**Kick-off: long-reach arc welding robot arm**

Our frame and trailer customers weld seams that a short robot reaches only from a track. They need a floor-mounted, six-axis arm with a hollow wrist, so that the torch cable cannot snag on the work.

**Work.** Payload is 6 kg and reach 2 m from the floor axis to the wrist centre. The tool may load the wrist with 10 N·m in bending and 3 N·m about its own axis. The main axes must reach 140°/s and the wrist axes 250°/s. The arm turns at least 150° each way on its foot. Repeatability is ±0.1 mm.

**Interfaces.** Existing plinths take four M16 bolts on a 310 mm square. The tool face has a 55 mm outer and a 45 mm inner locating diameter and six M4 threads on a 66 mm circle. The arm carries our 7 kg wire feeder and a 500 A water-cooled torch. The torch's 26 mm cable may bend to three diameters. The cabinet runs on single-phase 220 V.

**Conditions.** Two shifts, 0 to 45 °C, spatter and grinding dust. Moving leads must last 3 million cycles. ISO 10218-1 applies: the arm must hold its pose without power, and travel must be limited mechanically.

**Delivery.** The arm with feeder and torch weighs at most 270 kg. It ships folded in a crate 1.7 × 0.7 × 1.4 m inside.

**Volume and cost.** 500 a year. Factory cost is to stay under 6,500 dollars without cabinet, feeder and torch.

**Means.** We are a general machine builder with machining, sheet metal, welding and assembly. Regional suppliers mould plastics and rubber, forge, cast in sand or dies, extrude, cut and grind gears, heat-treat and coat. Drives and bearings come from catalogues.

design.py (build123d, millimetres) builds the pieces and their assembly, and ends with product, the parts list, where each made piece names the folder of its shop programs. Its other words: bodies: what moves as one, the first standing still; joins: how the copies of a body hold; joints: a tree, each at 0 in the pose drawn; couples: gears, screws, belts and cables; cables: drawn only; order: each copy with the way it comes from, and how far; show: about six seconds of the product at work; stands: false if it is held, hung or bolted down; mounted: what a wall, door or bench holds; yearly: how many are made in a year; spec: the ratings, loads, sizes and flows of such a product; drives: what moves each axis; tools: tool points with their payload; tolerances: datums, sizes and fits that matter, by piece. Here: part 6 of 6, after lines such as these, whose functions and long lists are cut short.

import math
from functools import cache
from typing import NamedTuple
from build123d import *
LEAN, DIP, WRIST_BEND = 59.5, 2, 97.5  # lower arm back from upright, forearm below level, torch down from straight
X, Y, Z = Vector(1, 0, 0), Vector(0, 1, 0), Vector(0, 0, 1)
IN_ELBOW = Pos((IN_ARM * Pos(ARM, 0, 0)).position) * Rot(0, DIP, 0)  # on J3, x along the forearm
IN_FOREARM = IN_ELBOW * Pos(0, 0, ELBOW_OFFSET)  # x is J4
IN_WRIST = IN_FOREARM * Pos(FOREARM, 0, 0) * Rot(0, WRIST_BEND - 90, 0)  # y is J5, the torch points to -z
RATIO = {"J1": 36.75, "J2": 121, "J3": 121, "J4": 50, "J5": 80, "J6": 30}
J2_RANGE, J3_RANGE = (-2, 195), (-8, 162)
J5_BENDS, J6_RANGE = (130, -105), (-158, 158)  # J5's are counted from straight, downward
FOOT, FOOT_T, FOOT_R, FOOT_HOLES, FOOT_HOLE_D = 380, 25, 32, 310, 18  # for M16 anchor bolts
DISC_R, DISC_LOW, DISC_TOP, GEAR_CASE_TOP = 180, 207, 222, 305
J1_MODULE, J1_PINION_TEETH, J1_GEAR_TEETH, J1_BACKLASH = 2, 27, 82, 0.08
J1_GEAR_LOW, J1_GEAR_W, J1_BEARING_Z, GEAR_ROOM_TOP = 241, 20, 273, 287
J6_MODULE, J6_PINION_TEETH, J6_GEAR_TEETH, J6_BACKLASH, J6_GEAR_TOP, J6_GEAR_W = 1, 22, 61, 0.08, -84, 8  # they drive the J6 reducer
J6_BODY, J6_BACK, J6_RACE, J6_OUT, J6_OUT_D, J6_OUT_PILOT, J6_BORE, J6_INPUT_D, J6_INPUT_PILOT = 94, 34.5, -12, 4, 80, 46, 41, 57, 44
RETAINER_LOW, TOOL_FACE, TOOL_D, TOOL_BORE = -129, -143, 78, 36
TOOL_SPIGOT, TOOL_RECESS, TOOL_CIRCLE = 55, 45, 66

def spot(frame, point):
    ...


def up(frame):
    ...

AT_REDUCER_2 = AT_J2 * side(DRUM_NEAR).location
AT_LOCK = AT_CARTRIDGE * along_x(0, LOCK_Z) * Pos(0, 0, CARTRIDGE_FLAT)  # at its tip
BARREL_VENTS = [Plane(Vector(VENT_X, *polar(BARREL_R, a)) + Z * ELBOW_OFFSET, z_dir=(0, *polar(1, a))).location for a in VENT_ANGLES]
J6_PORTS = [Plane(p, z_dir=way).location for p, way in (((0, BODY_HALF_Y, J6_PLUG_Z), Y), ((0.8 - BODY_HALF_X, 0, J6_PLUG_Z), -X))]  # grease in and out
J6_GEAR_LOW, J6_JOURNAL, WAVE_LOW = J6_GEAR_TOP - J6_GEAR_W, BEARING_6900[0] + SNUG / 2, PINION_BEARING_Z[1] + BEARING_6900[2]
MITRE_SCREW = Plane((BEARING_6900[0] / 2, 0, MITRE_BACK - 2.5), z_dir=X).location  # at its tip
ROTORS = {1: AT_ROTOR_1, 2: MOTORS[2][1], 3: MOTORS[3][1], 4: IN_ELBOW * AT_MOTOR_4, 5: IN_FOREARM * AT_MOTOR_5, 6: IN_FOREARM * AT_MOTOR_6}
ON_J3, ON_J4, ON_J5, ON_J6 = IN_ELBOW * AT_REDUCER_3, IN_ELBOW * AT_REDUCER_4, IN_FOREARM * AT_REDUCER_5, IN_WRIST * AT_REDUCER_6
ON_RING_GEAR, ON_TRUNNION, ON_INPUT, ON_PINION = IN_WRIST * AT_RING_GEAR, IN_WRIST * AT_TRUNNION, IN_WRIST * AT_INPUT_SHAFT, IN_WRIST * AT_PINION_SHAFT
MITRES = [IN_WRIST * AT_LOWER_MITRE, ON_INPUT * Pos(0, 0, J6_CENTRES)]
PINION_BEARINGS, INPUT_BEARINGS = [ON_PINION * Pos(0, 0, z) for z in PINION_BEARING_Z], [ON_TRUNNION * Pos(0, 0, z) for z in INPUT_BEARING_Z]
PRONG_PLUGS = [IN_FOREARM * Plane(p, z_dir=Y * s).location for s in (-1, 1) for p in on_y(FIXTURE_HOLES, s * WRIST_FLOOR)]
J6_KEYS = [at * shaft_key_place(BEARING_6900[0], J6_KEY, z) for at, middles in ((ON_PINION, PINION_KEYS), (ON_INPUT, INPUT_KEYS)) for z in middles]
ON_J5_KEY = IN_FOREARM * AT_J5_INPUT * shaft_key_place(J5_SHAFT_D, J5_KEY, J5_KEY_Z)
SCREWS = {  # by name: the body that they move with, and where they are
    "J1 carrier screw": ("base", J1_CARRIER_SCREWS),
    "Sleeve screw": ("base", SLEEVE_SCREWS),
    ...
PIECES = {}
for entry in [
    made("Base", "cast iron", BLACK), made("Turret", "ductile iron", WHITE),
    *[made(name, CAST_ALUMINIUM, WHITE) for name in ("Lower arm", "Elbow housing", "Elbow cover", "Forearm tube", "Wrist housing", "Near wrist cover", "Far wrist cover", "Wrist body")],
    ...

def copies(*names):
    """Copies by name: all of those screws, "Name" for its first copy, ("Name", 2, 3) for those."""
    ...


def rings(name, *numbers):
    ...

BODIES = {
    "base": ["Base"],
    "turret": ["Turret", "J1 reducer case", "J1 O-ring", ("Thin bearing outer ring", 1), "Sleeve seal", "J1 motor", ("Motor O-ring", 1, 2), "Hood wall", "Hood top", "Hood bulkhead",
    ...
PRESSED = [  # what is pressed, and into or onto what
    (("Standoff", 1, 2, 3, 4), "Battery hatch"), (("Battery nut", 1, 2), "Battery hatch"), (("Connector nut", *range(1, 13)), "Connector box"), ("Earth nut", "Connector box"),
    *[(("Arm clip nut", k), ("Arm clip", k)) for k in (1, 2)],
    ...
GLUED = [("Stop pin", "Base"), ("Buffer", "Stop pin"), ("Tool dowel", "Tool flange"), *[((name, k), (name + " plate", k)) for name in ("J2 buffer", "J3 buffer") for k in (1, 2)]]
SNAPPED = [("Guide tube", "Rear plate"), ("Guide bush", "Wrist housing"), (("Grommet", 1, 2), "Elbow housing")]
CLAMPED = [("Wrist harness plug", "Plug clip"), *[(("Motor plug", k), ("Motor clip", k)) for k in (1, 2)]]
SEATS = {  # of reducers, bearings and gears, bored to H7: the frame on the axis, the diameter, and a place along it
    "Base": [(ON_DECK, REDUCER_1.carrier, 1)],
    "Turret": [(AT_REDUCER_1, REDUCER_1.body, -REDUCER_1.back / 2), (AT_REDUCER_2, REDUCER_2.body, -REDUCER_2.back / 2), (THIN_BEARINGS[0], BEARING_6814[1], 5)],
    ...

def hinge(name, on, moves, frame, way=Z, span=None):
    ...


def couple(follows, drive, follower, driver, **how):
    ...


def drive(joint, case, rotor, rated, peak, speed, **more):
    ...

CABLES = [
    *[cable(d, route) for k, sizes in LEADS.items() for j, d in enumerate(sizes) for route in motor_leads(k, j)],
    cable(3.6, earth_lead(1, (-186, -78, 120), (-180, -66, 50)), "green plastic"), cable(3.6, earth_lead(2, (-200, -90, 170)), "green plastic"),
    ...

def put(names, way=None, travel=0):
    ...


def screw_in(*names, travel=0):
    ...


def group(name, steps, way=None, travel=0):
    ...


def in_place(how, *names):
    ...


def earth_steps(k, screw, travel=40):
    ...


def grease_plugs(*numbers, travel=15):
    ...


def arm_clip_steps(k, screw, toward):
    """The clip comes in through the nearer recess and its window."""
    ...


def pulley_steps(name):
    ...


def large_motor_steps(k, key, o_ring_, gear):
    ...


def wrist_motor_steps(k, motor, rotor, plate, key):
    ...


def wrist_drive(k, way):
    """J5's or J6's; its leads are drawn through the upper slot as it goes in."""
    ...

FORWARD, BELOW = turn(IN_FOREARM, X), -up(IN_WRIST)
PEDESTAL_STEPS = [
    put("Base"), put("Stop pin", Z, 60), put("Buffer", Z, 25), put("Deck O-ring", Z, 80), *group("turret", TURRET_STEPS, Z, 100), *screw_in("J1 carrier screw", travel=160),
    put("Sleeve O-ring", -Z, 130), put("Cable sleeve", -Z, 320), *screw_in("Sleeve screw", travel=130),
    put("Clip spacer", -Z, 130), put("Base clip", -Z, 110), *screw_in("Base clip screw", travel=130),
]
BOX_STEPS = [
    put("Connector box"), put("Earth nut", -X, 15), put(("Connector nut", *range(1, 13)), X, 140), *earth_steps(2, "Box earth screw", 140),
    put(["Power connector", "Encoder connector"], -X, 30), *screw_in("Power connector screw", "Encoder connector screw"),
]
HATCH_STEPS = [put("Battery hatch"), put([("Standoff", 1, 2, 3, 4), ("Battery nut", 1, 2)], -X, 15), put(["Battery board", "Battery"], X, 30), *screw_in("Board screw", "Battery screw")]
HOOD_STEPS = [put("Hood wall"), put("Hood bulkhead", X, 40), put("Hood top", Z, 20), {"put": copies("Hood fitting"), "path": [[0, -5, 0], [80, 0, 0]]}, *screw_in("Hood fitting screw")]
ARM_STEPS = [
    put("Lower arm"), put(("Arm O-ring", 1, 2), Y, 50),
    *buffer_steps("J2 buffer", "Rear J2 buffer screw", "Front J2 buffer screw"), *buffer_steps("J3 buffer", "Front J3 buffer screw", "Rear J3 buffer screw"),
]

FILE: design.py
ELBOW_STEPS = [
    put("Elbow housing"),
    *group("J3 reducer", [put(["J3 reducer case", "J3 reducer carrier"]), *in_place("opened", "J3 O-ring")], -Y, 100), *screw_in("J3 case screw"),
    *group("J3 drive", [*large_motor_steps(3, "Short key", "J3 motor O-ring", "J3 input gear"), *screw_in("J3 input screw with thread lock")], Y, 200), *screw_in("J3 motor screw with thread lock"),
    *grease_plugs(6), put(("Grommet", 1, 2), Y, 15), *[put(("Vent plug", k), up(IN_ELBOW * at), 10) for k, at in enumerate(BARREL_VENTS, 1)],
    *group("J4 reducer", [put(["J4 reducer case", "J4 reducer output", "J4 wave generator"]), *in_place("opened", "J4 O-ring"), put("J4 input pulley", -FORWARD, 20), *screw_in("J4 pulley screw with thread lock")], FORWARD, 110),
    *screw_in("J4 case screw", travel=60), put(("J4 stop post", 1, 2), FORWARD, 40), *screw_in("J4 post screw with thread lock", travel=60),
    *group("J4 output", [put("J4 hub"), put("Liner", -FORWARD, 40), put(("Flange dowel", 1), FORWARD, 20), *screw_in("Hub stop with thread lock")], FORWARD, 130), *screw_in("J4 hub screw"),
    *group("J4 drive", wrist_motor_steps(4, "J4 motor", "J4 rotor", "J4 motor plate", "J4 key"), -FORWARD, 170), *in_place("threaded", "J4 belt"), *screw_in("J4 plate screw"),
    put(("End cap", 2), FORWARD, 20),
]
TOOL_FLANGE_STEPS = [  # the faces of the tool flange, the retainer, the trunnion and the forearm strip get liquid flange sealant
    put(["J6 reducer case", "J6 reducer output", "J6 wave generator"]), *in_place("opened", "J6 O-ring"), put("Bearing retainer", -BELOW, 50), put("Ring gear", -BELOW, 20), *screw_in("Ring gear screw with thread lock"),
    put("Tool flange", BELOW, 80), *screw_in("J6 output screw with thread lock"), put("Tool dowel", BELOW, 45),
]
INPUT_SHAFT_STEPS = [
    put("J6 input shaft"), put(("J6 key", 2), up(J6_KEYS[1]), 10), put(("Mitre gear", 2), -Y, 50), put(("Mitre set screw with thread lock", 2), up(MITRES[1] * MITRE_SCREW), 15),
    put("Mesh shim", -Y, 40), put(list(rings("Input bearing", 1)), -Y, 40),
]
TRUNNION_STEPS = [  # the two input bearings stand back to back
    put("Trunnion"), put(list(rings("Thin bearing", 2)), Y, 25), *group("input shaft", INPUT_SHAFT_STEPS, Y, 50), put("Preload shim", -Y, 30), put(list(rings("Input bearing", 2)), -Y, 25),
    put(("J6 key", 3), up(J6_KEYS[2]), 40),
]
CARTRIDGE_STEPS = [
    put("J6 pinion shaft"), put(list(rings("Shaft bearing", 2)), -BELOW, 95), put("Bearing spacer", -BELOW, 90), put("Wave washer", -BELOW, 90), put("Pinion cartridge", -BELOW, 95),
    put(list(rings("Shaft bearing", 1)), -BELOW, 30), put("Shim", -BELOW, 25), put(("J6 key", 1), up(J6_KEYS[0]), 10),
]
J6_STEPS = [
    put("Wrist bush", BELOW, 60), put("Upper J6 seal", BELOW, 60), *group("cartridge", CARTRIDGE_STEPS, BELOW, 120), put("Cartridge set screw with thread lock", up(IN_WRIST * AT_LOCK), 50),
    {"put": copies(("Mitre gear", 1)), "path": [list(-BELOW * 13), [0, -70, 0]]}, put(("Mitre set screw with thread lock", 1), -Y, 45),
    *[put(("J6 grease plug", k), up(IN_WRIST * at), 10) for k, at in enumerate(J6_PORTS, 1)],
    *group("tool flange", TOOL_FLANGE_STEPS, BELOW, 70), *screw_in("Retainer screw"),
    put("J6 stop post", BELOW, 30), *screw_in("J6 post screw with thread lock"),
]
WRIST_STEPS = [
    put("Wrist housing"), put("Guide bush", FORWARD, 400), put(("Cable seal", 2), FORWARD, 400), put(("Flange dowel", 2), -FORWARD, 20),
    *[put(("Prong plug with thread lock", k), up(at), 25) for k, at in enumerate(PRONG_PLUGS, 1)], put("Wrist body", BELOW, 150),
    put(["J5 reducer case", "J5 reducer output", "J5 wave generator"], Y, 50), *screw_in("J5 case screw", "J5 stop screw with thread lock"), *screw_in("J5 output screw with thread lock", travel=140), put("End cap", -Y, 70), *J6_STEPS,
    *group("trunnion", TRUNNION_STEPS, -Y, 50), *screw_in("Trunnion screw with thread lock"),
    put("J5 key", up(ON_J5_KEY), 10), *pulley_steps("J5 input pulley"), put("J6 input pulley", -Y, 40), put("End washer", -Y, 10), *screw_in("J6 end screw with thread lock"),
    *wrist_drive(5, Y), *in_place("threaded", "J5 belt"), *screw_in("J5 plate screw", travel=40),
    *wrist_drive(6, -Y), *in_place("threaded", "J6 belt"), *screw_in("J6 plate screw", travel=40),
]
ORDER = [
    *group("pedestal", PEDESTAL_STEPS), *earth_steps(1, "Earth screw"), *earth_steps(3, "Turret earth screw"),
    *group("J1 drive", [*large_motor_steps(1, ("Long key", 1), ("Motor O-ring", 1), "J1 pinion"), put("Pinion washer", -Z, 10), *screw_in("Pinion screw with thread lock")], Z, 100), *screw_in("J1 motor screw with thread lock"),
    *group("J2 reducer", [put(["J2 reducer case", "J2 reducer carrier"]), *in_place("opened", "J2 O-ring")], -Y, 100), *screw_in("J2 case screw"),
    *group("J2 drive", [*large_motor_steps(2, ("Long key", 2), ("Motor O-ring", 2), "J2 input gear"), *screw_in("J2 input screw with thread lock")], Y, 160), *screw_in("J2 motor screw with thread lock"),
    *grease_plugs(1, 2, 3, 7), put(("Trunk clip", 1, 2), Z, 40), *screw_in("Trunk clip screw"),
    put("Bundle strap", Z, 160), *screw_in("Bundle strap screw"), put("Bundle clip", Y, 40), *screw_in("Bundle clip screw"),
    *group("hood", HOOD_STEPS, Z, 130), *screw_in("Far hood screw", "Near hood screw"),
    put("Conduit strap", -Y, 70), *screw_in("Strap screw"), put("Conduit clip", -Y, 70), *screw_in("Conduit clip screw"),
    *group("lower arm", ARM_STEPS, -Y, 80), *screw_in("J2 outer output screw", "J2 inner output screw", travel=130), *earth_steps(4, "Arm earth screw", 100),
    *group("elbow", ELBOW_STEPS, Y, 80), *screw_in("J3 output screw", travel=120), *grease_plugs(4, 5, travel=100),
    put("Forearm tube", FORWARD, 30), *screw_in("Rear flange screw"), *group("wrist", WRIST_STEPS, FORWARD, 30), *screw_in("Front flange screw"),
    *group("strip", [put("Forearm strip"), put("Harness strap", Y, 10), *screw_in("Harness strap screw with thread lock"), put("Harness clip", Y, 10), *screw_in("Harness clip screw with thread lock")], -Y, 40),
    *screw_in("Strip screw with thread lock"),
    *group("connector box", BOX_STEPS, -X, 140), *screw_in("Near box screw", "Far box screw"), *group("hatch", HATCH_STEPS, -X, 30), *screw_in("Hatch screw"),
    *[step for k in (1, 2) for step in group(f"motor plug {k}", [put(("Motor plug", k)), put(("Motor clip", k), up(IN_FOREARM), 40)], Y, 30)], *screw_in("Motor clip screw", travel=30),
    put(("Cover gasket", 1), -Y, 30), put(("Cover gasket", 2), Y, 30), put("Near wrist cover", -Y, 30), put("Far wrist cover", Y, 30), *screw_in("Near cover screw", "Far cover screw"),
    *group("harness plug", [put("Wrist harness plug"), put("Plug clip", FORWARD, 40)], -Y, 40), *screw_in("Plug clip screw", travel=40),
    *group("rear plate", [put("Rear plate"), put("Guide tube", -FORWARD, 250), put(("Cable seal", 1), -FORWARD, 15), put(["Round connector", "Feeder connector"], -FORWARD, 20)], -FORWARD, 250), *screw_in("Rear plate screw"),
    put("Elbow cover", -Y, 30), *screw_in("Elbow cover screw"), put("Elbow fitting", -Y, 20), *screw_in("Elbow fitting screw"), put("Conduit elbow", -Y, 20),
    put("Feeder bracket", up(IN_ELBOW), 20), *screw_in("Bracket screw with thread lock"), put(("Feeder foot", 1, 2, 3, 4), up(IN_ELBOW), 20), put("Wire feeder", up(IN_ELBOW), 30),
    put(("Feeder foot", 5, 6, 7, 8), -up(IN_ELBOW), 20), put(("Feeder washer", 1, 2, 3, 4), -up(IN_ELBOW), 20), *screw_in("Feeder screw with thread lock"),
    *arm_clip_steps(1, "Upper arm clip screw", 1), *arm_clip_steps(2, "Lower arm clip screw", -1),
    put(("Hose bar", 1, 2), -Y, 20), put(("Hose clip", *range(1, 7)), -Y, 20), *screw_in("Hose bar screw"),
    put([("Hose coupling", 1, 2), ("Hose nipple", 1, 2), "Gas nipple", "Welding cable plug"], -Y, 60),
    put("Insulator", BELOW, 45), put("Torch adapter", BELOW, 40), *[put((name, *range(1, 7)), BELOW, 30) for name in ("Insulating bush", "Tool washer")], *screw_in("Tool screw with thread lock", travel=40),
    put(["Collision sensor", "Sensor lock ring"], BELOW, 20), *screw_in("Sensor screw with thread lock"), put("Sensor boot", BELOW, 100), put(["Torch neck", "Gas nozzle"], BELOW, 40),
]

product = {
    "name": "Six-axis hollow-wrist arc welding robot arm",
    "yearly": 500,
    "pieces": PIECES,
    "bodies": {body: copies(*names, *[name for name, (on, _) in SCREWS.items() if on == body]) for body, names in BODIES.items()},
    "joins": [[copy, *copies(seat_), how] for how, pairs in (("press", PRESSED), ("glue", GLUED), ("snap", SNAPPED), ("clamp", CLAMPED)) for name, seat_ in pairs for copy in copies(name)]
    + [[*copies(a, b), "weld"] for a, b in (("Hood top", "Hood wall"), ("Hood bulkhead", "Hood wall"), ("Hood bulkhead", "Hood top"))],

    "joints": [
        hinge("J1", "base", "turret", Pos(0, 0, DISC_LOW), Z, [-170, 170]),
        hinge("J2", "turret", "lower arm", AT_REDUCER_2, -Z, list(J2_RANGE)),
        hinge("J3", "lower arm", "elbow", ON_J3, Z, list(J3_RANGE)),
        hinge("J4", "elbow", "forearm", ON_J4, Z, [-150, 150]),
        hinge("J5", "forearm", "wrist body", IN_WRIST, -Y, [WRIST_BEND - bend for bend in J5_BENDS]),
        hinge("J6", "wrist body", "flange", ON_J6 * Pos(0, 0, J6_RACE), Z, list(J6_RANGE)),
        hinge("centre gear", "turret", "centre gear", Pos(0, 0, J1_BEARING_Z)), hinge("rotor 1", "turret", "rotor 1", ROTORS[1], -Z),
        hinge("rotor 2", "turret", "rotor 2", ROTORS[2], -Z), hinge("rotor 3", "elbow", "rotor 3", ROTORS[3]),
        hinge("J4 input", "elbow", "J4 input", ON_J4), hinge("rotor 4", "elbow", "rotor 4", ROTORS[4]),
        hinge("J5 input", "forearm", "J5 input", ON_J5), hinge("rotor 5", "forearm", "rotor 5", ROTORS[5], -Z),
        hinge("J6 pinion", "wrist body", "J6 pinion", PINION_BEARINGS[1], -Z), hinge("J6 input", "wrist body", "J6 input", INPUT_BEARINGS[0]),
        hinge("ring gear", "wrist body", "ring gear", ON_RING_GEAR * Pos(0, 0, J6_GEAR_LOW), -Z), hinge("rotor 6", "forearm", "rotor 6", ROTORS[6]),
    ],
    "couples": [
        couple("centre gear", "J1", "J1 reducer input", "J1 reducer carrier", ratio=RATIO["J1"], unit=True),
        couple("rotor 1", "centre gear", "J1 pinion", "Centre gear", ratio=-J1_GEAR_TEETH / J1_PINION_TEETH),
        couple("rotor 2", "J2", "J2 input gear", "J2 reducer carrier", ratio=RATIO["J2"], unit=True),
        couple("rotor 3", "J3", "J3 input gear", "J3 reducer carrier", ratio=-RATIO["J3"], unit=True),
        couple("J4 input", "J4", "J4 wave generator", "J4 reducer output", ratio=-RATIO["J4"], unit=True),
        couple("rotor 4", "J4 input", "J4 motor pulley", "J4 input pulley", belt="J4 belt-1"),
        couple("J5 input", "J5", "J5 wave generator", "J5 reducer output", ratio=-RATIO["J5"], unit=True),
        couple("rotor 5", "J5 input", "J5 motor pulley", "J5 input pulley", belt="J5 belt-1"),
        couple("ring gear", "J6", "J6 wave generator", "J6 reducer output", ratio=-RATIO["J6"], unit=True),
        couple("J6 pinion", "ring gear", "J6 pinion shaft", "Ring gear", ratio=-J6_GEAR_TEETH / J6_PINION_TEETH),
        couple("J6 input", "J6 pinion", ("Mitre gear", 2), ("Mitre gear", 1), ratio=-1),
        couple("rotor 6", "J6 input", "J6 motor pulley", "J6 input pulley", belt="J6 belt-1"),  # a swing of J5 turns this belt too, and the controller takes it out
    ],
    # No more than motor x ratio x 0.8, nor than the reducer's own rating. At full reach with 6 kg, J2 holds about 920 N m: its motor gives 1384 without end,
    # and its reducer is rated 1225. The controller limits J2's peak, so that with the weight on the shoulder it tilts the J1 bearing by less than 2450 N m.
    "drives": [
        drive("J1", "J1 motor", "J1 rotor", 630, 1900, 180), drive("J2", "J2 motor", "J2 rotor", 1225, 2000, 160), drive("J3", "J3 motor", "J3 rotor", 308, 900, 205),
        drive("J4", "J4 motor", "J4 rotor", 45, 130, 294),  # the seals of its large bore take half of the motor's torque
        drive("J5", ("Wrist motor", 1), ("Wrist rotor", 1), 34, 74, 294),
        drive("J6", ("Wrist motor", 2), ("Wrist rotor", 2), 9, 25, 427, **{"with": "J5"}),  # the reducer limits its peak, at which the belt pulls 25 N and the keys bear 17 MPa
    ],
    "tools": [{"on": "Tool flange-1", "at": list(spot(IN_WRIST, Z * TOOL_FACE)), "payload_kg": 6}],
    "tolerances": {name: {"general": "ISO 2768-mK", "features": [{"at": list(spot(at, (d / 2, 0, z))), "size": "H7", "ra": 1.6} for at, d, z in seats]} for name, seats in SEATS.items()},
    "cables": CABLES,
    "order": ORDER,
    "show": [
        {"move": {"J2": 45, "J3": 45, "J5": 20}, "seconds": 1.2},
        {"move": {"J1": -35, "J2": 98, "J3": 62, "J4": 25, "J5": 38, "J6": -110}, "seconds": 1.4},
        {"move": {"J1": 0, "J2": 92, "J3": 52, "J4": 0, "J5": 42, "J6": 0}, "seconds": 1.1, "steady": True},
        {"move": {"J1": 35, "J2": 98, "J3": 62, "J4": -25, "J5": 38, "J6": 110}, "seconds": 1.1, "steady": True},
        {"move": {"J1": 0, "J2": 45, "J3": 45, "J4": 0, "J5": 20, "J6": 0}, "seconds": 1.2},
        {"move": {"J2": 0, "J3": 0, "J5": 0}, "seconds": 1},
    ],
    "stands": False,
    "mounted": ["Base-1"],
    "spec": {"grams": 242000, "volts": 220, "mates": [["Base-1", f"holes {FOOT_HOLES}"], ["Tool flange-1", f"PCD {TOOL_CIRCLE}"]]},
}
